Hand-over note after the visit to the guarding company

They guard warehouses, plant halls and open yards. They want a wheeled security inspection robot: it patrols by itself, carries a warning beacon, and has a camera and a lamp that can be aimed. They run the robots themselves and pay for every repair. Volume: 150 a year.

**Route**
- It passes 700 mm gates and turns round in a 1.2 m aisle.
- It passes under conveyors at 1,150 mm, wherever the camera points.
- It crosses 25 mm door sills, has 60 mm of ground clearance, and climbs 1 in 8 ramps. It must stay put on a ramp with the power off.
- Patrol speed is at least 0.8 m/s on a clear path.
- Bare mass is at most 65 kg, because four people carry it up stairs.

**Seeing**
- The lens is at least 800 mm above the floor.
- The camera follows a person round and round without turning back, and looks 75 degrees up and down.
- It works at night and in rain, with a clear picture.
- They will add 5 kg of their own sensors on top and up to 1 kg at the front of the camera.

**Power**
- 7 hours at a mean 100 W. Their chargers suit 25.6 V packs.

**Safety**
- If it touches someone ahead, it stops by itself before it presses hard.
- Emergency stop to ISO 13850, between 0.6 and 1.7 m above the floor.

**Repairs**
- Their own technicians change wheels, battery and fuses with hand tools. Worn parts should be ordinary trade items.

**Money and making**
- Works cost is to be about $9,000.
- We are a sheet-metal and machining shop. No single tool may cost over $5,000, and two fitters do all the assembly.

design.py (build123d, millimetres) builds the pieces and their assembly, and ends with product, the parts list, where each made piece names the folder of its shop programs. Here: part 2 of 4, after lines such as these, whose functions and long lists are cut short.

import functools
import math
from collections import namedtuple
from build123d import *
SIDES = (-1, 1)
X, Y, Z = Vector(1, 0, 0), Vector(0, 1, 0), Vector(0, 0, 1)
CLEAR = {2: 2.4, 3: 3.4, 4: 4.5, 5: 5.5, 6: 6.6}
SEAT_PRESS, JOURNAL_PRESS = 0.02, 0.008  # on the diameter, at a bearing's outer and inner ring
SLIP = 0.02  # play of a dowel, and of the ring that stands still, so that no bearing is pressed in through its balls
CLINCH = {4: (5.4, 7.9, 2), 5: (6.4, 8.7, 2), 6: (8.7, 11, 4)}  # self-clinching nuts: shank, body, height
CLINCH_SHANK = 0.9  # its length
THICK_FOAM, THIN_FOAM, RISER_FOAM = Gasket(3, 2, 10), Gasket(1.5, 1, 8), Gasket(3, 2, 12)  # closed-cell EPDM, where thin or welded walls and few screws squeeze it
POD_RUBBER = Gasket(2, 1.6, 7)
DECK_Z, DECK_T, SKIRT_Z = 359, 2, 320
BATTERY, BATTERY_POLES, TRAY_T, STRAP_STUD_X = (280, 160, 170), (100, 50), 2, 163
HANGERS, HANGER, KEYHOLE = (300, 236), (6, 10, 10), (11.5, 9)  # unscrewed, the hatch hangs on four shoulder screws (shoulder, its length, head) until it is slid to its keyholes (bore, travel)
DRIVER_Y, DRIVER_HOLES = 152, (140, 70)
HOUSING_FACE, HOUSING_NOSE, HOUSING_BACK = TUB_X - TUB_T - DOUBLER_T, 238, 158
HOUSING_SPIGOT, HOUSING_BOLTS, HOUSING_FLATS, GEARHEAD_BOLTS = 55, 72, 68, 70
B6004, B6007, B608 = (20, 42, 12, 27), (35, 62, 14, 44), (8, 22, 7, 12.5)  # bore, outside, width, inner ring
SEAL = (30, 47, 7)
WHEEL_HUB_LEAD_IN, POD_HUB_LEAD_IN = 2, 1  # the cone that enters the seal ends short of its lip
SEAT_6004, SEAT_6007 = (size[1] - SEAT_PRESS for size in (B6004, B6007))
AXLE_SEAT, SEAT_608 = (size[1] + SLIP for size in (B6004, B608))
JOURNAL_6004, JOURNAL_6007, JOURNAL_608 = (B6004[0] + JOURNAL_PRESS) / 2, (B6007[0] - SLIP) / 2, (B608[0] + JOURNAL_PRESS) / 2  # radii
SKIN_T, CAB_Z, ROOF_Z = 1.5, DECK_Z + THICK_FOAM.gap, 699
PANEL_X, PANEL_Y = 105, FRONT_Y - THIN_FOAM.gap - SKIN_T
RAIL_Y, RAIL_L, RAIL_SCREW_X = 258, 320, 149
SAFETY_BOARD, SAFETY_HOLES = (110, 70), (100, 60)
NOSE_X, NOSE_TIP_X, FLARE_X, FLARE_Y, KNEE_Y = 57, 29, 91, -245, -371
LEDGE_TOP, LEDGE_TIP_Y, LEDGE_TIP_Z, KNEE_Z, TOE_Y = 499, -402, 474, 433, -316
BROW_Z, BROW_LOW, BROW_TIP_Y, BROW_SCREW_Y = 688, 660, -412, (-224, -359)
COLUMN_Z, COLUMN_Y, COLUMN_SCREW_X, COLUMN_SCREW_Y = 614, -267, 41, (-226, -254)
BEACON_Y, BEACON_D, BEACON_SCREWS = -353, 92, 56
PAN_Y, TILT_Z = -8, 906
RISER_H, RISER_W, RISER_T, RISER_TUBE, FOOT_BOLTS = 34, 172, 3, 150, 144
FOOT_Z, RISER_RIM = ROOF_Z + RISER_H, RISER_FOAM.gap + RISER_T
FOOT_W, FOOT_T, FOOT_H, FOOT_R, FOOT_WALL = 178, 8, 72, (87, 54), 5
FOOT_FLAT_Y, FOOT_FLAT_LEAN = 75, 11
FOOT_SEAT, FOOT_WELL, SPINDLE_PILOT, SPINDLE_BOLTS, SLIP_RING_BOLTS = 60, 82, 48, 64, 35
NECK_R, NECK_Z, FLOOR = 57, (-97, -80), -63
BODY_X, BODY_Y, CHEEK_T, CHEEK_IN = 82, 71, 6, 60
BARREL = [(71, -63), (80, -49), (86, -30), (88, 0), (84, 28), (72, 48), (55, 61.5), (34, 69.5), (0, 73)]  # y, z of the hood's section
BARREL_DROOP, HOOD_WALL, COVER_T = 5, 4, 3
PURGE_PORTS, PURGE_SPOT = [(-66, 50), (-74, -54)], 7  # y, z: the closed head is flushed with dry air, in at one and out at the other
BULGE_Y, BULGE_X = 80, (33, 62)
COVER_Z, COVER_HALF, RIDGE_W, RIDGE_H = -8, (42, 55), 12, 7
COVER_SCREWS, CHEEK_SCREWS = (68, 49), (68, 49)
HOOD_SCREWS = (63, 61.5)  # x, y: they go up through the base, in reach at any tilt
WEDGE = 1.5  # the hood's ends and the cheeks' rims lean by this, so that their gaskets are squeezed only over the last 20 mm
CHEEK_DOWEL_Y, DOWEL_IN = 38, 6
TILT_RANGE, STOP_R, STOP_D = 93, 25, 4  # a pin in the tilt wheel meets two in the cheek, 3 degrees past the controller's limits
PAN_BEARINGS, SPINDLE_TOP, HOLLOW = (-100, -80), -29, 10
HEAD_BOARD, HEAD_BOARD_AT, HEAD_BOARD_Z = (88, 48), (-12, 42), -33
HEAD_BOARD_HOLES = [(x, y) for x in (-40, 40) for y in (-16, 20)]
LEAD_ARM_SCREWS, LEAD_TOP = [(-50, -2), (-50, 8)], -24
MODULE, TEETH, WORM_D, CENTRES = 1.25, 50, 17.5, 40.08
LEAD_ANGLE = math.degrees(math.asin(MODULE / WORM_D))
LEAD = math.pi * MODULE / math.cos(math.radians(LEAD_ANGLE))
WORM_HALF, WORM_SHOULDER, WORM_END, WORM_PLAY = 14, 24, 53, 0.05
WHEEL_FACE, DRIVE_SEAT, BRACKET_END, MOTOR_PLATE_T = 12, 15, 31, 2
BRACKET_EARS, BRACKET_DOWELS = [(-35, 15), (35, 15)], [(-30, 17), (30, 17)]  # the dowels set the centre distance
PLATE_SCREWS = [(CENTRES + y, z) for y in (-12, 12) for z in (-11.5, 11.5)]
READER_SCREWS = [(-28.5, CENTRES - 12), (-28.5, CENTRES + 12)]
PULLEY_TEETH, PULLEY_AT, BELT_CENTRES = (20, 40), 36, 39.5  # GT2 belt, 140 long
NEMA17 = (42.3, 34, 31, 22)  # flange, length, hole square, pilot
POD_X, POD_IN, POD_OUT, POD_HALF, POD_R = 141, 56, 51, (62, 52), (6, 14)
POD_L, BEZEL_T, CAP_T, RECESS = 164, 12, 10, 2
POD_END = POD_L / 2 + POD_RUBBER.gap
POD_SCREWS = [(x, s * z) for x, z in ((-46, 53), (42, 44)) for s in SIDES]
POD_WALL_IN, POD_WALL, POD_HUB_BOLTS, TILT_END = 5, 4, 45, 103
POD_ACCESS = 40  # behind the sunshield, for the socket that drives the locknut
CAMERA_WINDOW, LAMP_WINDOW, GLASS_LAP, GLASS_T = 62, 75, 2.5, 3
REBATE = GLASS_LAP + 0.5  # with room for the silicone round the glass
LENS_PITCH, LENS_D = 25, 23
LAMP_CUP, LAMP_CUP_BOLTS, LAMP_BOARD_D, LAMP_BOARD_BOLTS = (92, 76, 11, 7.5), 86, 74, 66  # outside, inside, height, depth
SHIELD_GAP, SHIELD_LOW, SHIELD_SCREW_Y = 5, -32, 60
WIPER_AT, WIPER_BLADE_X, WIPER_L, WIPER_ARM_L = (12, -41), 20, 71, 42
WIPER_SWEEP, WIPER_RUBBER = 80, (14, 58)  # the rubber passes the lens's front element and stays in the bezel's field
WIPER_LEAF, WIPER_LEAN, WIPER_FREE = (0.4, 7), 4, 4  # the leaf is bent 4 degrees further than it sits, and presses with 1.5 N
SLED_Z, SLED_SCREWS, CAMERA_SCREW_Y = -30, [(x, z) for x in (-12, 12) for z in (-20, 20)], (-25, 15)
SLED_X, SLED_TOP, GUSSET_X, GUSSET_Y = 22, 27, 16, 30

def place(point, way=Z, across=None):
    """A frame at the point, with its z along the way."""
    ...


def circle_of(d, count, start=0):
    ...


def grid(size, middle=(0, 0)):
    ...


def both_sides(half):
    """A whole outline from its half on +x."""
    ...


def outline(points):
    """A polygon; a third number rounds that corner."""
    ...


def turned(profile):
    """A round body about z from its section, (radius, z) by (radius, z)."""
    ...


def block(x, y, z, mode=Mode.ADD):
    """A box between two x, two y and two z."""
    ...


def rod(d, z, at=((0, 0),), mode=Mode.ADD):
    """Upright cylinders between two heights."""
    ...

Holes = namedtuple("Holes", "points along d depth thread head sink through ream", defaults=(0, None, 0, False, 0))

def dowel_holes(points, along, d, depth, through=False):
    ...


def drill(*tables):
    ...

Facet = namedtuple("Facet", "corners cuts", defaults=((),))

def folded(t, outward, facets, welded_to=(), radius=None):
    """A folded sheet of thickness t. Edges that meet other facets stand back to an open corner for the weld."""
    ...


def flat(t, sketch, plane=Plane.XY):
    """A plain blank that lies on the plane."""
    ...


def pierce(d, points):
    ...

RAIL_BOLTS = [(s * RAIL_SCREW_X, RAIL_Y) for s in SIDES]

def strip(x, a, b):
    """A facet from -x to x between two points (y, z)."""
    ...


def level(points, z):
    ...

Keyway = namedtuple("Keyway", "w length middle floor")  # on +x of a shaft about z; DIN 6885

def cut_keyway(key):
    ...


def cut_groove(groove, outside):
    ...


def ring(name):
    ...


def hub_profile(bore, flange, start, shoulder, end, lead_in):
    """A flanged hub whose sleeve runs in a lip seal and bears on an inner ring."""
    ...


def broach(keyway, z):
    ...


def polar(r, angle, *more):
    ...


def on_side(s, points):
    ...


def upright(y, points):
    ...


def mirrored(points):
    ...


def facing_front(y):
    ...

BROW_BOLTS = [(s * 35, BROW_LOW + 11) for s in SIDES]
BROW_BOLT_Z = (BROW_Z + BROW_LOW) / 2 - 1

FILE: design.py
def nose_side(s):
    back, foot, chin = PANEL_Y - 0.5, LEDGE_TOP + SKIN_T, BROW_LOW - 12
    chin_x = NOSE_TIP_X + (NOSE_X - NOSE_TIP_X) * (chin - COLUMN_Z) / (BROW_LOW - COLUMN_Z)
    band = [(NOSE_X, back, BROW_LOW), (NOSE_X, KNEE_Y, BROW_LOW), (NOSE_X, KNEE_Y, BROW_Z, 2), (NOSE_X, back, BROW_Z, 2)]
    slope = [(NOSE_X, back, BROW_LOW), (NOSE_X, KNEE_Y, BROW_LOW), (chin_x, KNEE_Y, chin), (NOSE_TIP_X, COLUMN_Y, COLUMN_Z), (NOSE_TIP_X, back, COLUMN_Z)]
    column = [(NOSE_TIP_X, back, COLUMN_Z), (NOSE_TIP_X, COLUMN_Y, COLUMN_Z), (NOSE_TIP_X, COLUMN_Y, foot), (NOSE_TIP_X, back, foot)]
    toe = [(NOSE_TIP_X, back, foot), (NOSE_TIP_X, COLUMN_Y, foot), (NOSE_X - 7, COLUMN_Y, foot, 3), (NOSE_X - 7, back, foot, 3)]
    return folded(SKIN_T, X * s, [on_side(s, slope), Facet(on_side(s, band), [(CLEAR[4], [(s * NOSE_X, y, BROW_BOLT_Z) for y in BROW_SCREW_Y])]), on_side(s, column),
                                  Facet(on_side(s, toe), [(CLEAR[4], [(s * COLUMN_SCREW_X, y, foot) for y in COLUMN_SCREW_Y])])])


def make_nose_right():
    return nose_side(-1)


def make_nose_left():
    return nose_side(1)


def make_brow():
    x = NOSE_X - SKIN_T
    plan = both_sides([(x, PANEL_Y), (x, KNEE_Y - 6), (NOSE_TIP_X, BROW_TIP_Y)])
    side_nuts = lambda a: [(CLINCH[4][0], [(a[0], y, BROW_BOLT_Z) for y in BROW_SCREW_Y])]
    rims = [Facet([(*a, BROW_Z), (*b, BROW_Z), (*b, BROW_LOW), (*a, BROW_LOW)], side_nuts(a) if a[0] == b[0] else [(CLINCH[4][0], upright(PANEL_Y, BROW_BOLTS))] if a[1] == PANEL_Y else [])
            for a, b in zip(plan, plan[1:] + plan[:1])]
    return folded(SKIN_T, Z, [level(plan, BROW_Z), *rims])


def make_beacon_base():
    r = BEACON_D / 2
    with BuildPart() as base:
        add(turned([(0, 0), (r - 1, 0, 2), (r, 41), (0, 41)]))
        with Locations((0, 0, 3)), PolarLocations(r, 36, start_angle=5):  # grip ribs round its foot
            Box(4, 3, 8, mode=Mode.SUBTRACT)
        rod(4, (0, 10), circle_of(BEACON_SCREWS, 3, 90), Mode.SUBTRACT)
        with Locations(place((0, r, 6), Y)):
            Cylinder(3, 16, mode=Mode.SUBTRACT)  # its lead comes out here
    return base.part


def make_beacon_ring():
    with BuildPart() as collar:
        rod(BEACON_D + 1, (41, 54))
        with Locations((0, 0, 47.5)), PolarLocations(BEACON_D / 2 + 1, 12):
            Box(3, 15, 4, mode=Mode.SUBTRACT)
    return collar.part


def make_beacon_lens():
    with BuildPart() as lens:
        add(turned([(39, 54), (37, 127, 5), (0, 127), (0, 125), (35, 125, 3), (37, 54)]))
        with Locations((0, 0, 88)), PolarLocations(39.1, 30), Locations(Rot(0, -1.6, 0)):  # upright flutes
            Box(3, 3, 62, mode=Mode.SUBTRACT)
    return lens.part


def make_beacon_dome():
    r = BEACON_D / 2
    return turned([(r, 54), (r - 1, 132, 4), (0, 132), (0, 130), (r - 3, 130, 2), (r - 2, 54)])


# ---------------------------------------------------------------- riser
def make_riser_plate():
    with BuildSketch() as blank:
        RectangleRounded(RISER_W, RISER_W, 10)
        pierce(CLEAR[6], grid((FOOT_BOLTS, FOOT_BOLTS)))
        pierce(RISER_TUBE - 20, [(0, 0)])
    return flat(RISER_T, blank.sketch)


def make_riser_gasket():
    bolts = grid((FOOT_BOLTS, FOOT_BOLTS))
    with BuildSketch() as room:
        Rectangle(RISER_W - 10, RISER_W - 10)
        with Locations(*grid((FOOT_BOLTS + 10, FOOT_BOLTS + 10))):
            RectangleRounded(30, 30, 10, mode=Mode.SUBTRACT)
    with BuildSketch() as blank:
        RectangleRounded(RISER_W, RISER_W, 10)
        add(room.sketch, mode=Mode.SUBTRACT)
        pierce(RISER_FOAM.spacer, bolts)
    return flat(RISER_FOAM.sheet, blank.sketch)


def make_riser_tube():
    with BuildPart() as tube:
        rod(RISER_TUBE, (0, RISER_H - 2 * RISER_RIM))
        rod(RISER_TUBE - 2 * RISER_T, (0, RISER_H), mode=Mode.SUBTRACT)
    return tube.part


def make_riser_web():
    with BuildSketch() as blank:
        Rectangle(FOOT_BOLTS - 8, RISER_H - 2 * RISER_RIM)
    return flat(RISER_T, blank.sketch)


# ---------------------------------------------------------------- foot and pan axis
FOOT_HOLES = [Holes(level(grid((FOOT_BOLTS, FOOT_BOLTS)), 0), Z, CLEAR[6], FOOT_T, through=True), Holes(level(circle_of(SPINDLE_BOLTS, 4, 45), FOOT_SEAT - 7), Z, CLEAR[5], 7, through=True)]
FOOT_SPOTS = (14, FOOT_T - 2)  # spot faces under the four screws: diameter, height


def connector_bulge(wall):
    """The bulge on the foot's left, over the head's plug."""
    with BuildPart() as bulge:
        with BuildSketch(Plane.XY.offset(1 - wall / 2)), Locations((60.7, 0)):
            RectangleRounded(56 - 2 * wall, 70 - 2 * wall, 12 - wall)
        extrude(amount=48 - wall / 2, taper=2)
        fillet(bulge.edges().group_by(Axis.Z)[-1], 9 - wall)
    return bulge.part


FOOT_SLOPE, FOOT_ROOF = (FOOT_R[0] - FOOT_R[1]) / (FOOT_H - FOOT_T), FOOT_SEAT - 9.5
FOOT_FLAT = Plane((0, -FOOT_FLAT_Y, FOOT_T), x_dir=X, z_dir=Y).rotated((-FOOT_FLAT_LEAN, 0, 0))  # on the cone's front; it faces inward


def foot_body(stock=0):
    """Its outside, with so much stock on the sole and the top."""
    cone = turned([(0, 1), (FOOT_R[0] + 1.5, 1), (FOOT_R[0] + 1.5, FOOT_T), (FOOT_R[0], FOOT_T, 2), (FOOT_R[1] - FOOT_SLOPE * stock, FOOT_H + stock), (0, FOOT_H + stock)])
    with BuildPart() as body:
        add(cone)
        split(bisect_by=FOOT_FLAT)
        with BuildSketch(Plane.XY.offset(-stock)):
            RectangleRounded(FOOT_W + stock * 0.07, FOOT_W + stock * 0.07, 12)
        extrude(amount=FOOT_T + stock, taper=2)
        add(connector_bulge(0))
    return body.part


def foot_core(core_print):
    inner = lambda z: FOOT_R[0] - FOOT_WALL * math.hypot(1, FOOT_SLOPE) - FOOT_SLOPE * (z - FOOT_T)
    with BuildPart() as core:
        add(turned([(0, -core_print), (inner(FOOT_T) - 0.1 * core_print + 0.7, -core_print), (inner(FOOT_T) + 0.4, -2.5), (inner(FOOT_T), FOOT_T), (inner(FOOT_ROOF), FOOT_ROOF, 4), (0, FOOT_ROOF)]))
        split(bisect_by=FOOT_FLAT.offset(FOOT_WALL))
        add(connector_bulge(FOOT_WALL + 1))
    return core.part


def make_foot():
    with BuildPart() as foot:
        add(foot_body())
        add(foot_core(10), mode=Mode.SUBTRACT)
        rod(FOOT_WELL, (0, FOOT_HOLES[1].points[0][2]), mode=Mode.SUBTRACT)
        rod(FOOT_WELL, (FOOT_SEAT, FOOT_H), mode=Mode.SUBTRACT)
        rod(SPINDLE_PILOT, (0, FOOT_H), mode=Mode.SUBTRACT)
        rod(FOOT_SPOTS[0], (FOOT_SPOTS[1], FOOT_T + 1), grid((FOOT_BOLTS, FOOT_BOLTS)), Mode.SUBTRACT)
        drill(*FOOT_HOLES)
    return foot.part


SPINDLE_SEAT = FOOT_Z + FOOT_SEAT - TILT_Z
PAN_WHEEL_Z, SPINDLE_THREAD = FLOOR + DRIVE_SEAT, SPINDLE_TOP - 9
SPINDLE_STEP = PAN_BEARINGS[1] + B6007[2] - 0.5
SPINDLE_OUTSIDE = [(SPINDLE_PILOT / 2 - 0.5, SPINDLE_SEAT - 3), (SPINDLE_PILOT / 2 - 0.02, SPINDLE_SEAT - 2.5), (SPINDLE_PILOT / 2 - 0.02, SPINDLE_SEAT), (38, SPINDLE_SEAT), (38, SPINDLE_SEAT + 6), (21, SPINDLE_SEAT + 6), (21, PAN_BEARINGS[0]),
                   (JOURNAL_6007, PAN_BEARINGS[0]), (JOURNAL_6007, SPINDLE_STEP - 0.5), (17, SPINDLE_STEP), (10, SPINDLE_STEP), (10, SPINDLE_TOP - 0.8), (9.2, SPINDLE_TOP)]
SPINDLE_RELIEF = (18.4, SPINDLE_THREAD, SPINDLE_THREAD + 2)
SPINDLE_KEY = Keyway(6, 14, PAN_WHEEL_Z - 4, 6.5)
SPINDLE_HOLES = [Holes(level(circle_of(SPINDLE_BOLTS, 4, 45), SPINDLE_SEAT), Z, 5, 6, 6, through=True), Holes(level(circle_of(SLIP_RING_BOLTS, 3), SPINDLE_SEAT - 3), Z, 3, 8.5, 7)]


def make_pan_spindle():
    with BuildPart() as spindle:
        add(turned([*SPINDLE_OUTSIDE, (HOLLOW / 2, SPINDLE_TOP), (HOLLOW / 2, SPINDLE_SEAT - 3)]))
        cut_groove(SPINDLE_RELIEF, 11)
        cut_keyway(SPINDLE_KEY)
        drill(*SPINDLE_HOLES)
    return spindle.part


def make_pan_spacer():
    return ring("pan_spacer")


def make_pan_washer():
    return ring("pan_washer")


PAN_DRIVE = place((0, 0, PAN_WHEEL_Z), Z, -X)  # in the head: the worm lies before the spindle
TILT_DRIVE = place((CHEEK_IN - DRIVE_SEAT, 0, 0), -X, -Y)  # the worm lies above the shaft
BASE_END, BASE_RIM = PAN_BEARINGS[0] - 5, (106, FLOOR - 2)
BASE_OUTSIDE = [(37, BASE_END), (38, BASE_END + 1), (38, NECK_Z[0]), (NECK_R - 0.5, NECK_Z[0]), (NECK_R, NECK_Z[0] + 0.5), (NECK_R, NECK_Z[1]), (68, NECK_Z[1]), BASE_RIM, (BASE_RIM[0], FLOOR)]
BASE_INSIDE = [(27, FLOOR), (27, PAN_BEARINGS[1] + B6007[2]), (SEAT_6007 / 2, PAN_BEARINGS[1] + B6007[2]), (SEAT_6007 / 2, BASE_END + 0.8), (SEAT_6007 / 2 + 0.8, BASE_END)]
BASE_GROOVE = (65, PAN_BEARINGS[0] - 2.15, PAN_BEARINGS[0])  # DIN 472, 62
CHEEK_BOLTS = grid((2 * CHEEK_SCREWS[0], 2 * CHEEK_SCREWS[1]))
BOARD_POSTS = [(HEAD_BOARD_AT[0] + x, HEAD_BOARD_AT[1] + y) for x, y in HEAD_BOARD_HOLES]
BASE_HOLES = [Holes(level(CHEEK_BOLTS, FLOOR), -Z, 4, 12, 12, through=True), Holes([(x, -y, FLOOR) for x, y in BRACKET_EARS], -Z, 4, 11, 9), Holes(level(BOARD_POSTS + LEAD_ARM_SCREWS, FLOOR), -Z, 3, 8.5, 7.2)]
CHEEK_DOWELS, HOOD_BOLTS = grid((2 * CHEEK_SCREWS[0], 2 * CHEEK_DOWEL_Y)), grid((2 * HOOD_SCREWS[0], 2 * HOOD_SCREWS[1]))
BASE_HOLES += [dowel_holes(level(CHEEK_DOWELS, FLOOR), -Z, 4 - SEAT_PRESS, DOWEL_IN), dowel_holes([(x, -y, FLOOR) for x, y in BRACKET_DOWELS], -Z, 3 + SLIP, DOWEL_IN)]
BASE_SPOTS = (8, FLOOR - 6)  # spot faces under the hood's screws: diameter, height
BASE_HOOD_HOLES = Holes(level(HOOD_BOLTS, BASE_SPOTS[1]), Z, CLEAR[4], FLOOR - BASE_SPOTS[1], through=True)
BASE_PLAN = (2 * BODY_X, 2 * BODY_Y, 8)


def make_head_base():
    with BuildPart() as base:
        add(turned(BASE_OUTSIDE + BASE_INSIDE))
        rod(BASE_GROOVE[0], BASE_GROOVE[1:], mode=Mode.SUBTRACT)
        with BuildSketch(Plane.XY.offset(BASE_END)):
            RectangleRounded(*BASE_PLAN)
        extrude(amount=FLOOR - BASE_END, mode=Mode.INTERSECT)
        rod(BASE_SPOTS[0], (NECK_Z[1], BASE_SPOTS[1]), HOOD_BOLTS, Mode.SUBTRACT)
        drill(*BASE_HOLES, BASE_HOOD_HOLES)
    return base.part


ROTOR_H, DOG = 12, (1.2, 6)  # the slip ring's rotor over its flange, and the two dogs on it: thickness, height
LEAD_T, LEAD_TUBE = 1.5, (8, 1, SPINDLE_SEAT - 3 + ROTOR_H + 1, LEAD_TOP + 2)  # tube: outside, wall, ends
FORK = (3, 7)  # width, depth: the tube's slot drives the dogs with 0.9 of play a side, and lifts off them


def make_lead_arm():  # turns the slip ring's rotor with the head
    y, step, foot = (-7, 13), -39, FLOOR + LEAD_T
    span = lambda a, b: [(a[0], y[0], *a[1:]), (a[0], y[1], *a[1:]), (b[0], y[1], *b[1:]), (b[0], y[0], *b[1:])]
    return folded(LEAD_T, Z, [Facet(span((step, LEAD_TOP), (8, LEAD_TOP, 4)), [(LEAD_TUBE[0] + 0.1, [(0, 0, LEAD_TOP)])]), span((step, LEAD_TOP), (step, foot)),
                              Facet(span((step, foot), (-56, foot, 2)), [(CLEAR[3], level(LEAD_ARM_SCREWS, foot))])])


def make_lead_tube():
    with BuildPart() as tube:
        rod(LEAD_TUBE[0], LEAD_TUBE[2:])
        rod(LEAD_TUBE[0] - 2 * LEAD_TUBE[1], LEAD_TUBE[2:], mode=Mode.SUBTRACT)
        block((-LEAD_TUBE[0], LEAD_TUBE[0]), (-FORK[0] / 2, FORK[0] / 2), (LEAD_TUBE[2], LEAD_TUBE[2] + FORK[1]), Mode.SUBTRACT)
    return tube.part


# ---------------------------------------------------------------- worm drive
WHEEL_R = MODULE * TEETH / math.cos(math.radians(LEAD_ANGLE)) / 2
WHEEL_OUTSIDE = [(15.5, -DRIVE_SEAT), (16, 0.5 - DRIVE_SEAT), (16, -WHEEL_FACE / 2), (WHEEL_R + MODULE, -WHEEL_FACE / 2), (WHEEL_R + MODULE, WHEEL_FACE / 2)]
WHEEL_INSIDE = [(10.5, WHEEL_FACE / 2), (10.01, WHEEL_FACE / 2 - 0.5), (10.01, 0.5 - DRIVE_SEAT), (10.5, -DRIVE_SEAT)]
KEYWAY_20, WHEEL_BACKLASH = (6, 12.8), 0.03
WHEEL_PIN_HOLE = dowel_holes([(0, STOP_R, WHEEL_FACE / 2)], -Z, STOP_D - SEAT_PRESS, WHEEL_FACE, True)


def wheel_section(turn):
    """Involute teeth of 20 degrees, one of them on +x before the turn."""
    pressure = math.atan(math.tan(math.radians(20)) / math.cos(math.radians(LEAD_ANGLE)))
    involute = lambda a: math.tan(a) - a
    half = lambda r: math.degrees(math.pi / 2 / TEETH - WHEEL_BACKLASH / 2 / WHEEL_R + involute(pressure) - involute(math.acos(WHEEL_R * math.cos(pressure) / r)))
    radii, edges = (WHEEL_R - 1.25 * MODULE, WHEEL_R, WHEEL_R + MODULE), []
    for k in range(TEETH):
        a = turn + k * 360 / TEETH
        up, down = [polar(r, a - half(r)) for r in radii], [polar(r, a + half(r)) for r in radii[::-1]]
        edges += [Edge.make_three_point_arc(*up), Edge.make_line(up[2], down[0]), Edge.make_three_point_arc(*down), Edge.make_line(down[2], polar(radii[0], a + 360 / TEETH - half(radii[0])))]
    return Face(Wire(edges))


def make_worm_wheel():  # run in with its worm; hobbed straight across, without a throat
    twist = math.degrees(WHEEL_FACE / 2 * math.tan(math.radians(LEAD_ANGLE)) / WHEEL_R)
    faces = [Pos(0, 0, s * WHEEL_FACE / 2) * wheel_section(s * twist) for s in SIDES]
    with BuildPart() as wheel:
        loft(faces, ruled=True)
        add(turned([(0, -DRIVE_SEAT), *WHEEL_OUTSIDE[:3], (0, -WHEEL_FACE / 2)]))
        add(turned([(0, WHEEL_FACE / 2), *WHEEL_INSIDE, (0, -DRIVE_SEAT)]), mode=Mode.SUBTRACT)
        broach(KEYWAY_20, (-DRIVE_SEAT, WHEEL_FACE / 2))
        drill(WHEEL_PIN_HOLE)
    return wheel.part


WORM_TIP, WORM_ROOT, WORM_NECK, WORM_BEVEL = WORM_D / 2 + MODULE, WORM_D / 2 - 1.25 * MODULE, 6, 3
WORM_NOSE = [(WORM_TIP, WORM_HALF - WORM_BEVEL), (WORM_TIP - WORM_BEVEL, WORM_HALF), (WORM_NECK, WORM_HALF), (WORM_NECK, WORM_SHOULDER), (JOURNAL_608, WORM_SHOULDER)]
WORM_OUTSIDE = [(3.5, -BRACKET_END), (JOURNAL_608, 0.5 - BRACKET_END), *[(r, -z) for r, z in WORM_NOSE[::-1]],
                *WORM_NOSE, (JOURNAL_608, BRACKET_END + 1), (3.99, BRACKET_END + 2), (3.99, WORM_END - 0.5), (3.5, WORM_END)]
WORM_FLAT = (3.5, PULLEY_AT + 8)  # under the pulley's set screw: height, start


def worm_gap(r):
    return LEAD / 2 + WORM_PLAY + 2 * (r - WORM_D / 2) * math.tan(math.radians(20))


def make_worm():
    """About z; right-handed, its groove passes +x at z = 0."""
    over = WORM_TIP + 0.2
    section = Face(Wire.make_polygon([(WORM_ROOT, 0, -worm_gap(WORM_ROOT) / 2), (over, 0, -worm_gap(over) / 2), (over, 0, worm_gap(over) / 2), (WORM_ROOT, 0, worm_gap(WORM_ROOT) / 2)]))
    turn = Solid.sweep(section, Wire([Edge.make_helix(LEAD, LEAD, WORM_D / 2)]), is_frenet=True)
    with BuildPart() as worm:
        add(turned([(0, -BRACKET_END), *WORM_OUTSIDE, (0, WORM_END)]))
        for k in range(-4, 4):
            add(Pos(0, 0, k * LEAD) * turn, mode=Mode.SUBTRACT)
        block((WORM_FLAT[0], 5), (-4, 4), (WORM_FLAT[1], WORM_END), Mode.SUBTRACT)
    return worm.part


BRACKET_Y, BRACKET_GAP, EAR_T = (CENTRES - 16, CENTRES + 17), WORM_SHOULDER - 1, 5
BRACKET_HOLES = [Holes(level(BRACKET_EARS, EAR_T - DRIVE_SEAT), -Z, CLEAR[4], EAR_T, through=True), Holes(level(READER_SCREWS, DRIVE_SEAT), -Z, 2, 6, 5),
                 dowel_holes(level(BRACKET_DOWELS, EAR_T - DRIVE_SEAT), -Z, 3 - SEAT_PRESS, EAR_T, True), Holes([(BRACKET_END, *p) for p in PLATE_SCREWS], -X, 3, 10.5, 9.2)]
BRACKET_SEAT, BRACKET_VENT = (SEAT_608, -BRACKET_END), 18  # one bore for both bearings: diameter, floor
BRACKET_ROOF, BRACKET_EAVE = DRIVE_SEAT - 3, CENTRES - 9  # the worm lies in a roofed pocket, which is packed with grease and keeps it off the belts


def grease_pocket():
    near, far = BRACKET_Y
    return outline(both_sides([(BRACKET_GAP, near - 8, 4.5), (BRACKET_GAP, far - 5, 4.5)]))


def bracket_plan(with_ears):
    (near, far), gap, end = BRACKET_Y, BRACKET_GAP, BRACKET_END
    blocks = [(-end - 3, far, 2), (end, far), (end, near), (gap + 2, near), (gap, near + 2), (gap, BRACKET_EAVE, 4.5), (-gap, BRACKET_EAVE, 4.5), (-gap, near + 2), (-gap - 2, near), (-end - 3, near)]
    x, y = BRACKET_EARS[1]
    ear = lambda s, side: outline(on_side(s, [(gap, near + 2), (gap + 2, near, 4), (gap + 2, y - 6, 4), (x + 7, y - 6, 5), (x + 7, y + 5, 4), (side, y + 5, 3), (side, near + 2)]))
    shapes = [outline(blocks), *[ear(-1, end + 3), ear(1, end)] * with_ears]
    with BuildSketch() as plan:
        add(shapes)
    return plan.sketch


def make_worm_bracket():
    with BuildPart() as bracket:
        extrude(Plane.XY.offset(-DRIVE_SEAT) * bracket_plan(True), amount=EAR_T)
        extrude(Plane.XY.offset(-DRIVE_SEAT) * bracket_plan(False), amount=2 * DRIVE_SEAT)
        extrude(Plane.XY.offset(BRACKET_ROOF) * grease_pocket(), amount=2 * DRIVE_SEAT, dir=-Z, mode=Mode.SUBTRACT)
        seat = [(0, BRACKET_END), (SEAT_608 / 2 + 0.5, BRACKET_END), (SEAT_608 / 2, BRACKET_END - 0.5), (SEAT_608 / 2, BRACKET_SEAT[1]), (BRACKET_VENT / 2, BRACKET_SEAT[1]), (BRACKET_VENT / 2, -BRACKET_END - 3), (0, -BRACKET_END - 3)]
        add(place((0, CENTRES, 0), X) * turned(seat), mode=Mode.SUBTRACT)
        drill(*BRACKET_HOLES)
    return bracket.part


MOTOR_BOLTS = grid((NEMA17[2], NEMA17[2]), (CENTRES, BELT_CENTRES))


def make_motor_plate():
    """Carries the stepper in slots, which tension the belt, and keeps the worm's bearings in."""
    edge = outline([(CENTRES + y, z, r) for y, z, r in both_sides([(16, 0.2 - DRIVE_SEAT, 1.5), (16, DRIVE_SEAT, 0), (20, DRIVE_SEAT + 4, 2), (20, BELT_CENTRES + 21, 3)])])
    with BuildSketch() as blank:
        add(edge)
        pierce(BRACKET_VENT, [(CENTRES, 0)])
        pierce(CLEAR[3], PLATE_SCREWS)
        for d, points in ((CLEAR[3], MOTOR_BOLTS), (NEMA17[3] + 0.3, [(CENTRES, BELT_CENTRES)])):
            with Locations(*points):
                SlotCenterToCenter(1.5, d, rotation=90, mode=Mode.SUBTRACT)
    return flat(MOTOR_PLATE_T, blank.sketch, Plane.YZ.offset(BRACKET_END))


# ---------------------------------------------------------------- head body
def barrel_section(droop, wall=0, under=0):
    """The hood's section, y across and z up; its crown lies lower by the droop."""
    top, deep = BARREL[-1][1], BARREL[3][0]
    points = [(y * (deep - 1.3 * wall) / deep, z * (top - droop - wall) / top if z > 0 else z) for y, z in BARREL]
    with BuildSketch() as section:
        with BuildLine():
            Spline(*both_sides(points))
            Polyline(*both_sides([points[0], *[(points[0][0], FLOOR - under)] * (under > 0)]))
        make_face()
    return section.sketch


def body_plan(grow, end):
    """The head seen from above: it bulges in the middle of its front and back."""
    half = [(end, BODY_Y + grow), (BULGE_X[1], BODY_Y + grow, 20 - grow), (BULGE_X[0], BULGE_Y + grow, 40 + grow)]
    return outline(both_sides(half) + [(p[0], -p[1], *p[2:]) for p in both_sides(half)[::-1]])


HOOD_X = BODY_X - CHEEK_T
HOOD_END, HOOD_SOLE = HOOD_X - THIN_FOAM.gap, FLOOR + THIN_FOAM.gap
COVER_BOLTS = grid((2 * COVER_SCREWS[0], 2 * COVER_SCREWS[1] - 8), (0, COVER_Z))  # x, z
HOOD_BOSS = (58.5, 57, -46)  # for its screws: inner x, inner y, top
WEDGE_WAY = Vector(math.cos(math.radians(WEDGE)), 0, -math.sin(math.radians(WEDGE)))


def hood_end(z):
    return HOOD_END + (z - FLOOR) * math.tan(math.radians(WEDGE))


HOOD_FACE = Plane((hood_end(0), 0, 0), x_dir=Y, z_dir=WEDGE_WAY)
HOOD_SOLE_HOLES = Holes(level(HOOD_BOLTS, HOOD_SOLE), Z, 4, 12.5, 10.5)
HOOD_COVER_HOLES = [Holes(upright(s * BODY_Y, COVER_BOLTS), Y * -s, 3, 8, 6.8) for s in SIDES]

PURGE_HOLES = [Holes([(0, y, z)], Y, 3, 8, 8, through=True) for y, z in PURGE_PORTS]


def hood_body(wall, more=0):
    """The hood's outside, or the room within its wall; it runs on by so much more at its ends and below."""
    sections = [Plane.YZ.offset(x) * barrel_section(BARREL_DROOP * (x / HOOD_X) ** 2, wall, more) for x in (-HOOD_X, 0, HOOD_X)]
    plan = body_plan(-wall, HOOD_X + more + 1)
    with BuildPart() as body:
        loft(sections)
        for s in SIDES * (more > 0):
            extrude(sections[1 + s], amount=more, dir=X * s)
        extrude(plan, amount=100, both=True, mode=Mode.INTERSECT)
    return body.part


def hood_core(prints):
    with BuildPart() as core:
        add(hood_body(HOOD_WALL, prints))
        for s in SIDES:  # bosses for the screws
            x, y, top = HOOD_BOSS
            for k in SIDES:
                with BuildSketch(Plane.YZ.offset(s * x)), Locations((k * (y + 10), top - 10.5)):
                    RectangleRounded(20, 21, 3)
                extrude(amount=s * 2 * (HOOD_SCREWS[0] - x), mode=Mode.SUBTRACT)
            with Locations(*[place(p, Y) for p in upright(s * (BODY_Y - 4), COVER_BOLTS)]):
                Cylinder(4, 13, mode=Mode.SUBTRACT)
        with Locations(*[place((0, y + 1, z), Y) for y, z in PURGE_PORTS]):
            Cylinder(5.5, 14, mode=Mode.SUBTRACT)
    return core.part


def make_hood():
    with BuildPart() as hood:
        add(hood_body(0, 4))
        add(hood_core(6), mode=Mode.SUBTRACT)
        extrude(Plane.XZ * outline(both_sides([(hood_end(z), z) for z in (HOOD_SOLE, 100)])), amount=100, both=True, mode=Mode.INTERSECT)
        with Locations(*[place((0, y - 8, z), Y) for y, z in PURGE_PORTS]):
            Cylinder(PURGE_SPOT / 2, 16, mode=Mode.SUBTRACT)
        drill(HOOD_SOLE_HOLES, *HOOD_COVER_HOLES, *PURGE_HOLES)
    return hood.part


HOOD_SEAL_W = 5


def make_hood_gasket():  # its free face takes silicone grease
    def within(wall):
        return barrel_section(BARREL_DROOP, wall) & outline(both_sides([(BODY_Y - wall, HOOD_SOLE), (BODY_Y - wall, 100)]))

    band = within(0) - within(HOOD_SEAL_W)
    with BuildSketch() as blank:
        add(band)
    return flat(THIN_FOAM.sheet, blank.sketch, HOOD_FACE)


def bow_tie(less):
    half = [(HOOD_X, COVER_HALF[1] - less), (BULGE_X[1], COVER_HALF[1] - less, 10), (BULGE_X[0], COVER_HALF[0] - less, 16)]
    return Plane.XZ.shift_origin((0, 0, COVER_Z)) * outline(both_sides(half) + [(p[0], -p[1], *p[2:]) for p in both_sides(half)[::-1]])


def make_head_cover():
    """A waisted panel between two ridges, on the front of the hood."""
    prism = lambda grow: Solid.extrude(Pos(0, 0, -100) * body_plan(grow, HOOD_X + 1).face(), Z * 200)
    ridges, panel, seat = prism(RIDGE_H), prism(COVER_T), prism(0)
    field = Solid.extrude(bow_tie(RIDGE_W).face(), -Y * 100) & Solid.make_box(2 * HOOD_X - 12, 100, 200, Plane((6 - HOOD_X, -100, -100)))
    with BuildPart() as cover:
        extrude(bow_tie(0), amount=100, dir=-Y)
        add(ridges, mode=Mode.INTERSECT)
        add(field - panel, mode=Mode.SUBTRACT)
        crest = [f for f in cover.faces() if f.normal_at().Y < -0.5 and not panel.is_inside(f.position_at(0.5, 0.5) + Y * 1)]
        fillet([e for e in Shell(crest).edges() if sum(e in f.edges() for f in crest) == 1 and abs(e.center().X) < HOOD_X - 7], 3)
        add(seat, mode=Mode.SUBTRACT)
        drill(Holes(upright(-BODY_Y - RIDGE_H, COVER_BOLTS), Y, CLEAR[3], RIDGE_H, head=(6.2, RIDGE_H - COVER_T + 0.5), through=True))
    return cover.part


CHEEK_FOOT, CHEEK_SHOULDER = 8, CHEEK_IN + 2
CHEEK_BORE = [(18, CHEEK_IN), (18, CHEEK_SHOULDER), (SEAT_6004 / 2, CHEEK_SHOULDER), (SEAT_6004 / 2, BODY_X - 8), (SEAT_6004 / 2 + 0.5, BODY_X - 7.5), (SEAL[1] / 2, BODY_X - 7.5), (SEAL[1] / 2, BODY_X - 0.5), (SEAL[1] / 2 + 0.5, BODY_X)]
STOP_ANGLE = TILT_RANGE + 2 * math.degrees(math.asin(STOP_D / 2 / STOP_R))  # from straight down
STOP_PINS = [polar(STOP_R, s * STOP_ANGLE - 90) for s in SIDES]
CHEEK_INNER_HOLES = [Holes([(CHEEK_IN, *p) for p in BRACKET_EARS], X, 4, 11, 9), dowel_holes([(CHEEK_IN, *p) for p in BRACKET_DOWELS], X, 3 + SLIP, DOWEL_IN),
                     dowel_holes([(CHEEK_IN, *p) for p in STOP_PINS], X, STOP_D - SEAT_PRESS, 8)]
CHEEK_SOLE_HOLES = [Holes([(CHEEK_SCREWS[0], s * CHEEK_SCREWS[1], FLOOR) for s in SIDES], Z, CLEAR[4], CHEEK_FOOT, through=True),
                    dowel_holes([(CHEEK_SCREWS[0], s * CHEEK_DOWEL_Y, FLOOR) for s in SIDES], Z, 4 + SLIP, CHEEK_FOOT, True)]
CHEEK_RIM = HOOD_FACE.offset(THIN_FOAM.gap)


def cheek_field():
    """The part of the plate's inner face that the leaning rim runs round."""
    return outline(both_sides([(63, FLOOR - 4), (63, 38, 10), (37, 57.5, 6)]))


def cheek_pad():
    """What stands inward from the cheek's plate: foot, bearing boss and the two horns under the worm's bracket."""
    toe = FLOOR + CHEEK_FOOT
    return outline(both_sides([(55, FLOOR), (55, toe, 2), (14, toe, 6), (14, -26, 6), (29, -14, 8), (29, 3, 6), (42, 8, 3), (42, 22, 3), (35, 28, 6), (35, 56, 3), (22, 56, 3), (22, 30, 6)]))


def make_head_cheek():
    with BuildSketch(CHEEK_RIM) as rim:
        Rectangle(200, 200)
        add(cheek_field(), mode=Mode.SUBTRACT)
    with BuildPart() as cheek:
        extrude(Plane.YZ.offset(HOOD_X) * barrel_section(BARREL_DROOP), amount=CHEEK_T, dir=X)
        block((HOOD_X, BODY_X), (-BODY_Y, BODY_Y), (FLOOR, 100), Mode.INTERSECT)
        extrude(rim.sketch, amount=-CHEEK_T, mode=Mode.SUBTRACT)
        extrude(Plane.YZ.offset(CHEEK_IN) * cheek_pad(), amount=HOOD_X - CHEEK_IN, dir=X)
        add(place((0, 0, 0), X) * turned([(0, CHEEK_IN), *CHEEK_BORE, (0, BODY_X)]), mode=Mode.SUBTRACT)
        drill(*CHEEK_INNER_HOLES, *CHEEK_SOLE_HOLES)
    return cheek.part


RING_T = 6
TILT_STEP, TILT_THREAD = CHEEK_IN - DRIVE_SEAT - WHEEL_FACE / 2 - RING_T, TILT_END - 9
TILT_OUTSIDE = [(9.2, -TILT_END), (10, 0.8 - TILT_END), (10, -TILT_THREAD - 1.5), (JOURNAL_6004, -TILT_THREAD - 0.5), (JOURNAL_6004, -CHEEK_SHOULDER), (12.5, -CHEEK_SHOULDER),
                (12.5, TILT_STEP), (JOURNAL_6004, TILT_STEP), (JOURNAL_6004, TILT_THREAD + 0.5), (10, TILT_THREAD + 1.5), (10, TILT_END - 0.8), (9.2, TILT_END)]
TILT_RELIEFS = [(18.4, -TILT_THREAD - 2, -TILT_THREAD), (18.4, TILT_THREAD, TILT_THREAD + 2)]
TILT_KEYS = [Keyway(6, 14, z, 6.5) for z in (-84, CHEEK_IN - 11, 84)]
TILT_WINDOW = Keyway(10, 30, -30, 2)  # the pods' leads enter here


def make_tilt_shaft():  # about z, which points to the robot's left
    with BuildPart() as shaft:
        add(turned([*TILT_OUTSIDE, (HOLLOW / 2, TILT_END), (HOLLOW / 2, -TILT_END)]))
        for relief in TILT_RELIEFS:
            cut_groove(relief, 11)
        for key in (*TILT_KEYS, TILT_WINDOW):
            cut_keyway(key)
    return shaft.part


def make_tilt_spacer():
    return ring("tilt_spacer")


POD_HUB_SHOULDER = POD_X - POD_IN + POD_WALL_IN
POD_HUB = hub_profile(20.02, 58, CHEEK_SHOULDER + B6004[2], POD_HUB_SHOULDER, POD_HUB_SHOULDER + 6, POD_HUB_LEAD_IN)
POD_HUB_HOLES = Holes(level(circle_of(POD_HUB_BOLTS, 4, 45), POD_HUB_SHOULDER + 6), -Z, 5, 6, 6, through=True)


def make_pod_hub():
    with BuildPart() as hub:
        add(turned(POD_HUB[0] + POD_HUB[1]))
        broach(KEYWAY_20, (CHEEK_SHOULDER, TILT_END))
        drill(POD_HUB_HOLES)
    return hub.part


# ---------------------------------------------------------------- pods: x outward (for the left pod), y along, z up
POD_SLOPE = (POD_HALF[0] - POD_HALF[1]) / (POD_IN + POD_OUT)


def pod_outline(s=1, inner=0, outer=0, tall=0, radii=POD_R):
    """The pod's section, which narrows outward, drawn in by so much on its inner side, outer side, top and bottom."""
    corner = lambda x, k, r: (s * x, k * (POD_HALF[0] - POD_SLOPE * (x + POD_IN) - tall), r)
    return outline([corner(inner - POD_IN, -1, radii[0]), corner(POD_OUT - outer, -1, radii[1]), corner(POD_OUT - outer, 1, radii[1]), corner(inner - POD_IN, 1, radii[0])])


@functools.cache
def pod_section():
    outside, room = pod_outline(), pod_outline(1, POD_WALL_IN, POD_WALL, 3, (2, 10))
    with BuildSketch() as hollow:
        add(room)
        pierce(11, POD_SCREWS)
        for x, z in POD_SCREWS:  # the screw ports fill the corners
            with Locations((x + math.copysign(8, x), z + math.copysign(5, z)), (x + math.copysign(5, x), z + math.copysign(8, z))):
                Rectangle(16, 16, mode=Mode.SUBTRACT)
    with BuildSketch() as section:
        add(outside)
        add(hollow.sketch, mode=Mode.SUBTRACT)
    return section.sketch


POD_HOLES = [*[Holes(upright(s * POD_L / 2, POD_SCREWS), Y * -s, 4, 18, 15) for s in SIDES], Holes([(POD_OUT, s * SHIELD_SCREW_Y, 0) for s in SIDES], -X, 4, POD_WALL, POD_WALL, through=True),
             Holes([(-POD_IN, *p) for p in circle_of(POD_HUB_BOLTS, 4, 45)], X, CLEAR[5], POD_WALL_IN, sink=11.4, through=True)]
POD_BORE = SEAL[0] + 0.05


def make_pod_shell():
    with BuildPart() as shell:
        extrude(Plane.XZ * pod_section(), amount=POD_L / 2, both=True)
        with Locations(place((-POD_IN, 0, 0), X)):
            Cylinder(POD_BORE / 2, 2 * POD_WALL_IN, mode=Mode.SUBTRACT)
        with Locations(place((POD_OUT, 0, 0), X)):
            Cylinder(POD_ACCESS / 2, 2 * POD_WALL, mode=Mode.SUBTRACT)
        drill(*POD_HOLES)
    return shell.part


def make_pod_gasket():
    section = pod_section()
    with BuildSketch() as blank:
        add(section)
        pierce(POD_RUBBER.spacer, POD_SCREWS)
    return flat(POD_RUBBER.sheet, blank.sketch, Plane.XZ.offset(-POD_RUBBER.sheet / 2))


BEZEL_FACE, COUNTERBORE = -POD_END - BEZEL_T, (8, 4.5)
RECESS_Y = BEZEL_FACE + RECESS


def bezel_recess(s):
    return pod_outline(s, 11, 8, 11, (10, 16))


def bezel_screws(s):
    return Holes(on_side(s, upright(BEZEL_FACE, POD_SCREWS)), Y, CLEAR[4], BEZEL_T, head=COUNTERBORE, through=True)


def bezel(s, opening):
    """A plate with a sunk field and a rebate for its glass."""
    plate, field = facing_front(-POD_END) * pod_outline(s), facing_front(BEZEL_FACE) * bezel_recess(s)
    with BuildPart() as piece:
        extrude(plate, amount=BEZEL_T, dir=-Y)
        extrude(field, amount=RECESS, dir=Y, mode=Mode.SUBTRACT)
        chamfer([e for w in piece.faces().sort_by(Axis.Y)[0].wires() for e in w.edges()], 1)
        with Locations(place((0, RECESS_Y, 0), Y)):
            Cylinder(opening / 2 + REBATE, 2 * GLASS_T, mode=Mode.SUBTRACT)
            Cylinder(opening / 2, 3 * BEZEL_T, mode=Mode.SUBTRACT)
        drill(bezel_screws(s))
    return piece.part


WIPER_BOLTS = grid((11, 0), WIPER_AT)
WIPER_HOLES = [Holes(upright(RECESS_Y, WIPER_BOLTS), Y, CLEAR[2], BEZEL_T - RECESS, head=(4.2, 2.5), through=True),
               Holes(upright(-POD_END, [WIPER_AT]), -Y, 4.2, BEZEL_T - RECESS, head=(5.7, 1.3), through=True)]
LAMP_BEZEL_HOLES = Holes(upright(-POD_END, circle_of(LAMP_CUP_BOLTS, 4, 45)), -Y, 3, 7.5, 6.2)
SENSOR_HOLES = Holes(upright(BEZEL_FACE, [(50.5, -25), (50.5, 25), (20, 53.1), (-20, 49.4)]), Y, 4, 9.5, 7.5)  # in the rim, where the wiper does not pass


def make_camera_bezel():
    with BuildPart() as piece:
        add(bezel(-1, CAMERA_WINDOW))
        drill(*WIPER_HOLES, SENSOR_HOLES)
    return piece.part


def make_lamp_bezel():
    with BuildPart() as piece:
        add(bezel(1, LAMP_WINDOW))
        drill(LAMP_BEZEL_HOLES)
    return piece.part


CAP_HOLES = [Holes(upright(POD_END + CAP_T, POD_SCREWS), -Y, CLEAR[4], CAP_T, head=COUNTERBORE, through=True), Holes(upright(POD_END, SLED_SCREWS), Y, 3, 7.5, 6.2)]


def make_pod_cap():
    with BuildPart() as cap:
        extrude(facing_front(POD_END) * pod_outline(), amount=CAP_T, dir=Y)
        chamfer(cap.faces().sort_by(Axis.Y)[-1].edges(), 1)
        drill(*CAP_HOLES)
    return cap.part


def sunshield(s):
    x, inner = POD_OUT + SHIELD_GAP + SKIN_T, 5 - POD_IN
    height = lambda at: POD_HALF[0] - POD_SLOPE * (at + POD_IN) + (SHIELD_GAP + SKIN_T) * math.hypot(1, POD_SLOPE)
    side = [(x, -95, SHIELD_LOW, 8), (x, 92, SHIELD_LOW, 12), (x, 102, 15, 60), (x, 94, height(x)), (x, -106, height(x))]
    top = [(x, -106, height(x)), (x, 94, height(x)), (inner, 94, height(inner), 8), (inner, -104, height(inner), 8)]
    return folded(SKIN_T, X * s, [Facet(on_side(s, side), [(CLEAR[4], [(s * x, k * SHIELD_SCREW_Y, 0) for k in SIDES])]), on_side(s, top)], radius=POD_R[1] + 2)


def make_camera_shield():
    return sunshield(-1)


def make_lamp_shield():
    return sunshield(1)


def make_camera_sled():
    x, front, under = SLED_X, -36, SLED_Z - DECK_T
    return folded(DECK_T, -Z, [
        Facet(strip(x, (POD_END, under), (front, under)), [(CLEAR[3], [(0, y, under) for y in CAMERA_SCREW_Y])]),
        Facet([(-x, POD_END, under), (x, POD_END, under), (x, POD_END, SLED_TOP, 4), (-x, POD_END, SLED_TOP, 4)], [(CLEAR[3], upright(POD_END, SLED_SCREWS))]),
        *[[(s * x, POD_END - 1, under), (s * x, front, under), (s * x, front, under - 9, 3), (s * x, POD_END - 1, under - 9, 3)] for s in SIDES]])


def make_sled_gusset():  # two tie the sled's floor to its upright; x runs along the pod, y up
    back, top = POD_END - DECK_T, SLED_TOP - 2
    return flat(DECK_T, outline([(GUSSET_Y, SLED_Z), (back - 4, SLED_Z), (back, SLED_Z + 4), (back, top), (back - 3, top), (GUSSET_Y, SLED_Z + 3)]))


CUP_OUTSIDE = [(LAMP_CUP[0] / 2 - 0.5, 0), (LAMP_CUP[0] / 2, 0.5), (LAMP_CUP[0] / 2, LAMP_CUP[2])]
CUP_FLOOR = LAMP_CUP[2] - LAMP_CUP[3]
LAMP_LEAD = polar(31, 90)
CUP_HOLES = [Holes(level(circle_of(LAMP_CUP_BOLTS, 4, 45), LAMP_CUP[2]), -Z, CLEAR[3], LAMP_CUP[2], through=True),
             Holes(level(circle_of(LAMP_BOARD_BOLTS, 3, 30), CUP_FLOOR), -Z, 3, CUP_FLOOR, CUP_FLOOR, through=True), Holes([(*LAMP_LEAD, CUP_FLOOR)], -Z, 10, CUP_FLOOR, through=True)]


def make_lamp_cup():  # carries the lamp board and leads its heat to the bezel
    with BuildPart() as cup:
        add(turned([(0, 0), *CUP_OUTSIDE, (LAMP_CUP[1] / 2, LAMP_CUP[2]), (LAMP_CUP[1] / 2, CUP_FLOOR), (0, CUP_FLOOR)]))
        drill(*CUP_HOLES)
    return cup.part


WIPER_HUB_OUTSIDE = [(8, 0), (8, 6), (6, 8)]
WIPER_HUB_HOLES = [Holes([(0, 0, 0)], Z, 4, 6), Holes([(-8, 0, 3)], X, 3, 6.5, 6.5, through=True)]
WIPER_LIFT, WIPER_BEND, WIPER_SADDLE = 6, 9, sum(WIPER_RUBBER) / 2  # the crank's underside over the bezel's field; along the arm, its bend and the blade's screw
WIPER_ROOT = WIPER_LIFT + SKIN_T
WIPER_ARM_SCREWS = grid((0, 4.5), (WIPER_BLADE_X, 0))
WIPER_CRANK_HOLES = Holes(level(WIPER_ARM_SCREWS, SKIN_T), -Z, 2, SKIN_T, SKIN_T, through=True)
WIPER_SLOPE = Pos(WIPER_BLADE_X, WIPER_BEND, WIPER_ROOT) * Rot(-WIPER_LEAN, 0, 0)  # the arm's underside beyond its bend
SADDLE = WIPER_SLOPE * Pos(0, WIPER_SADDLE - WIPER_BEND, 0)


def make_wiper_hub():
    with BuildPart() as hub:
        add(turned([(0, 0), *WIPER_HUB_OUTSIDE, (0, 8)]))
        drill(*WIPER_HUB_HOLES)
    return hub.part


def make_wiper_crank():
    x, half = WIPER_BLADE_X, WIPER_LEAF[1] / 2
    plate = outline([(0, -4), (x - half - 2, -4), (x - half, -5.5), (x + half, -5.5, 2), (x + half, 5.5, 1), (x - half, 5.5), (x - half - 2, 4), (0, 4)])
    with BuildSketch() as blank:
        add(plate)
        Circle(6.5)
        pierce(4.3, [(0, 0)])
    cut = flat(SKIN_T, blank.sketch)
    with BuildPart() as crank:
        add(cut)
        drill(WIPER_CRANK_HOLES)
    crank.part.sheet = cut.sheet
    return crank.part


def make_wiper_arm():
    """A leaf spring from the crank to the middle of the blade."""
    (t, w), x = WIPER_LEAF, WIPER_BLADE_X
    top, knee = WIPER_ROOT + t, WIPER_BEND + t * math.tan(math.radians(WIPER_LEAN / 2))
    across = lambda y, z, *more: [(x + s * w / 2, y, z, *more) for s in SIDES]
    _, tip_y, tip_z = (WIPER_SLOPE * Pos(0, WIPER_ARM_L - WIPER_BEND, t)).position
    return folded(t, Z, [Facet(across(-5.5, top, 2) + across(knee, top)[::-1], [(CLEAR[2], level(WIPER_ARM_SCREWS, top))]),
                         Facet(across(knee, top) + across(tip_y, tip_z, 2)[::-1], [(CLEAR[2], [tuple((SADDLE * Pos(0, 0, t)).position)])])], radius=2)


def bare_board(size, holes):
    with BuildPart() as board:
        with BuildSketch():
            RectangleRounded(*size, 2) if isinstance(size, tuple) else Circle(size / 2)
            pierce(3.2, holes)
        extrude(amount=1.6)
    return board.part


def make_head_board():
    return bare_board(HEAD_BOARD, HEAD_BOARD_HOLES)


def make_safety_board():
    return bare_board(SAFETY_BOARD, grid(SAFETY_HOLES))


LENSES = [(0, 0), *circle_of(2 * LENS_PITCH, 6)]


def make_lamp_board():
    return bare_board(LAMP_BOARD_D, circle_of(LAMP_BOARD_BOLTS, 3, 30))


# ---------------------------------------------------------------- standard parts
def named(part, name):
    part.label = name
    return part


def hexagon(flats, z, mode=Mode.ADD):
    with BuildSketch(Plane.XY.offset(z[0])) as section:
        RegularPolygon(flats / 2, 6, major_radius=False)
    extrude(section.sketch, amount=z[1] - z[0], mode=mode)


def screw(name, d, length, head, key, top):
    blank = turned([(0, -length), (0.38 * d, -length), (d / 2, 0.12 * d - length), *head, (0, top)])
    with BuildPart() as piece:
        add(blank)
        hexagon(key, (top - 0.4 * d, top), Mode.SUBTRACT)
    return named(piece.part, f"{name} M{d}x{length}")


@functools.cache
def button_screw(d, length):
    r, h, key = {3: (2.85, 1.65, 2), 4: (3.8, 2.2, 2.5), 5: (4.75, 2.75, 3), 6: (5.25, 3.3, 4)}[d]
    return screw("ISO7380", d, length, [(d / 2, 0), (r, 0), (r, 0.15 * h), (0.85 * r, 0.5 * h), (0.45 * r, h)], key, h)


@functools.cache
def cap_screw(d, length):
    r, key = {2: (1.9, 1.5), 3: (2.75, 2.5), 4: (3.5, 3), 5: (4.25, 4), 6: (5, 5)}[d]
    return screw("ISO4762", d, length, [(d / 2, 0), (r, 0), (r, 0.9 * d), (0.9 * r, d)], key, d)


@functools.cache
def sunk_screw(d, length):
    return screw("ISO10642", d, length, [(d / 2, -0.62 * d), (1.12 * d, 0)], 0.6 * d, 0)


def set_screw(d, length):
    return screw("ISO4026", d, length, [(d / 2, 0)], d / 2, 0)


@functools.cache
def nut(d, kind="ISO4032"):
    flats, height, top = {4: (7, 3.2, 5), 5: (8, 4, 10), 6: (10, 5.2, 7), 12: (18, 10.8, 14.4)}[d]
    crown = turned([(0, height), (0.47 * flats, height), (0.47 * flats, top, 3.7 if kind == "DIN1587" else 0.07 * flats), (0, top)])
    with BuildPart() as piece:
        hexagon(flats, (0, height))
        if kind != "ISO4032":
            add(crown)
        rod(d, (0, 6 if kind == "DIN1587" else top), mode=Mode.SUBTRACT)
    return named(piece.part, f"{kind} M{d}")


def sleeve(outside, bore, z):
    return turned([(bore / 2, z[0]), (outside / 2, z[0]), (outside / 2, z[1]), (bore / 2, z[1])])


def spacer(gasket, d):
    return sleeve(gasket.spacer, d + 0.3, (0, gasket.gap))


def pad(size):
    with BuildPart() as piece:
        Box(*size, align=(Align.CENTER, Align.CENTER, Align.MIN))
    return piece.part


@functools.cache
def clinch_nut(d):
    shank, body, height = CLINCH[d]
    return named(turned([(d / 2, -CLINCH_SHANK), (shank / 2, -CLINCH_SHANK), (shank / 2, 0), (body / 2, 0), (body / 2, height), (d / 2, height)]), f"CLINCH M{d}")


def stud(d, length):
    return named(turned([(0, 0), (d / 2, 0), (d / 2, length - 0.12 * d), (0.38 * d, length), (0, length)]), f"STUD M{d}x{length}")


@functools.cache
def dowel(d, length):
    lead = 0.1 * d
    return named(turned([(0, 0), (d / 2 - lead, 0), (d / 2, lead), (d / 2, length - lead), (d / 2 - lead, length), (0, length)]), f"ISO2338 {d}x{length}")


def make_hanger():
    """A shoulder screw; its shoulder bears on its nut at z = 0."""
    shoulder, length, head = HANGER
    with BuildPart() as piece:
        add(turned([(0, -9.5), (2, -9.5), (2.5, -9), (2.5, 0), (shoulder / 2, 0), (shoulder / 2, length), (head / 2, length), (head / 2, length + 4), (head / 2 - 0.5, length + 4.5), (0, length + 4.5)]))
        hexagon(3, (length + 2, length + 4.5), Mode.SUBTRACT)
    return piece.part


def inner_ring(size):
    r, w = size[0] / 2, size[2]
    return turned([(r + 0.3, 0), (size[3] / 2, 0), (size[3] / 2, w), (r + 0.3, w), (r, w - 0.3), (r, 0.3)])


def outer_ring(size):
    r, w = size[1] / 2, size[2]
    return turned([(size[3] / 2 + 0.2, 0), (r - 0.3, 0), (r, 0.3), (r, w - 0.3), (r - 0.3, w), (size[3] / 2 + 0.2, w)])


def key(way):
    with BuildPart() as piece:
        with BuildSketch(Plane((way.floor, 0, way.middle), x_dir=Z, z_dir=X)):
            SlotOverall(way.length, way.w)
        extrude(amount=way.w)
    return piece.part


def circlip(groove, t):
    with BuildPart() as clip:
        add(sleeve(groove[0], groove[0] - 8, (0, t)))
        block((0, groove[0]), (-4, 4), (0, t), Mode.SUBTRACT)
    return clip.part


def make_shaft_seal():
    r, R, w = SEAL[0] / 2, SEAL[1] / 2, SEAL[2]
    return turned([(r + 1.5, 0), (R - 0.6, 0), (R, 0.7), (R, w - 0.7), (R - 0.6, w), (R - 2.3, w), (R - 2.3, 2), (r + 2.2, 2), (r + 2.2, w - 0.4), (r + 1.6, w - 0.4), (r, 0.72 * w), (r + 1.4, 2), (r, 0.7), (r, 0.3)])


def make_locknut():
    with BuildPart() as piece:
        add(turned([(10, 0), (13, 0), (16, 1.7), (16, 6), (10, 6)]))
        with Locations((0, 0, 3)), PolarLocations(16, 4):
            Box(4, 4, 6, mode=Mode.SUBTRACT)
    return piece.part


def grommet(hole, bore, t, lip=2):
    r = hole / 2
    return turned([(bore / 2, -t - 2), (r + lip, -t - 2), (r + lip, -t), (r, -t), (r, 0), (r + 2, 0), (r + 2, 2), (bore / 2, 2)])


def make_board_post():
    with BuildPart() as post:
        hexagon(5.5, (0, HEAD_BOARD_Z - FLOOR))
        rod(3, (-6, 0))
        rod(3, (HEAD_BOARD_Z - FLOOR - 8, HEAD_BOARD_Z - FLOOR), mode=Mode.SUBTRACT)
    return post.part


GEARHEAD = (60, HOUSING_BACK - 58, HOUSING_BACK - 8)  # size; its back; its flange's back
GEARHEAD_KEY = Keyway(5, 16, HOUSING_BACK + 15, 4)


def make_wheel_gearhead():
    with BuildPart() as gearhead:
        with BuildSketch(Plane.XY.offset(GEARHEAD[2])):
            RectangleRounded(GEARHEAD[0], GEARHEAD[0], 4)
            pierce(CLEAR[5], circle_of(GEARHEAD_BOLTS, 4, 45))
        extrude(amount=HOUSING_BACK - GEARHEAD[2])
        rod(GEARHEAD[0] - 1, GEARHEAD[1:])
        rod(49.97, (HOUSING_BACK, HOUSING_BACK + 3))
        rod(14.1, (HOUSING_BACK - 20, HOUSING_BACK + 3), mode=Mode.SUBTRACT)
    return gearhead.part


def make_gearhead_shaft():
    with BuildPart() as shaft:
        add(turned([(0, HOUSING_BACK - 20), (6.99, HOUSING_BACK - 20), (6.99, HOUSING_BACK + 24.5), (6.5, HOUSING_BACK + 25), (0, HOUSING_BACK + 25)]))
        add(key(GEARHEAD_KEY))
    return shaft.part


def make_wheel_motor():
    with BuildPart() as motor:
        rod(GEARHEAD[0], (46, GEARHEAD[1]))
        block((-9, 9), (26, 36), (52, 66))  # socket for phases and Hall sensors
    return motor.part


def make_wheel_brake():
    return turned([(0, 26), (23, 26), (23, 42), (26, 42), (26, 46), (0, 46)])


def make_wheel_encoder():
    return turned([(0, 16), (20, 16, 2), (20, 26), (0, 26)])


def make_battery():
    with BuildPart() as battery:
        Box(*BATTERY, align=(Align.CENTER, Align.CENTER, Align.MIN))
        fillet(battery.edges().filter_by(Axis.Z), 8)
        rod(16, (BATTERY[2], BATTERY[2] + 10), mirrored([BATTERY_POLES]))
    return battery.part


def make_wheel_driver():
    with BuildPart() as driver:
        with BuildSketch():
            RectangleRounded(DRIVER_HOLES[0] + 12, 90, 3)
            pierce(CLEAR[4], grid(DRIVER_HOLES))
        extrude(amount=3)
        block((-62, 62), (-45, 25), (3, 34))
        block((-56, 56), (25, 42), (3, 18))  # plugs
    return driver.part


RAIL = (35, 27, 7.5, 1)  # EN 60715 top-hat rail: over its lips, hat, height, sheet
RAIL_UNITS = {"Safety relay": (-119, 35, 76), "Fuse holder": (-90, 18, 62), "Contactor": (-57, 45, 76), "Terminal block": (-13, 40, 44), "Charge fuse": (18, 18, 62), "Charge diode": (38, 18, 62),
              "Converter 12 V": (75, 52, 56), "Converter 5 V": (120, 35, 56)}  # place, width, height
RAIL_HOLES = Holes([(x, 0, RAIL[3]) for x, _ in RAIL_BOLTS], -Z, CLEAR[5], RAIL[3], through=True)


def make_mounting_rail():
    w, hat, h, t = RAIL
    section = Plane.YZ * outline(both_sides([(hat / 2, 0), (hat / 2, h - t), (w / 2, h - t), (w / 2, h), (hat / 2 - t, h), (hat / 2 - t, t)]))
    with BuildPart() as rail:
        extrude(section, amount=RAIL_L / 2, both=True)
        drill(RAIL_HOLES)
    return rail.part


def rail_unit(name):
    _, width, height = RAIL_UNITS[name]
    w, _, h, t = RAIL
    catch = [(w / 2 + y, h + z) for y, z in ((-1.5, 0), (-1.5, 9), (0, 9), (0, -t), (-0.6, -t), (0, -t - 2), (1.2, -t - 2), (1.2, 9), (2.7, 9), (2.7, 3 - h))]  # snaps under the rail's lip
    section = Plane.YZ * outline(both_sides([*catch, (42, 3), (42, height - 18), (23, height - 18), (23, height, 2)]))
    with BuildPart() as unit:
        extrude(section, amount=width / 2, both=True)
    return unit.part


def cased(size, holes, fins=0):
    with BuildPart() as case:
        Box(*size, align=(Align.CENTER, Align.CENTER, Align.MIN))
        fillet(case.edges().filter_by(Axis.Z), 4)
        if fins:
            with Locations((0, 0, size[2])), GridLocations(10, 0, fins, 1):
                Box(6, size[1], 24, mode=Mode.SUBTRACT)
        rod(4, (0, 8), holes, Mode.SUBTRACT)
    return case.part
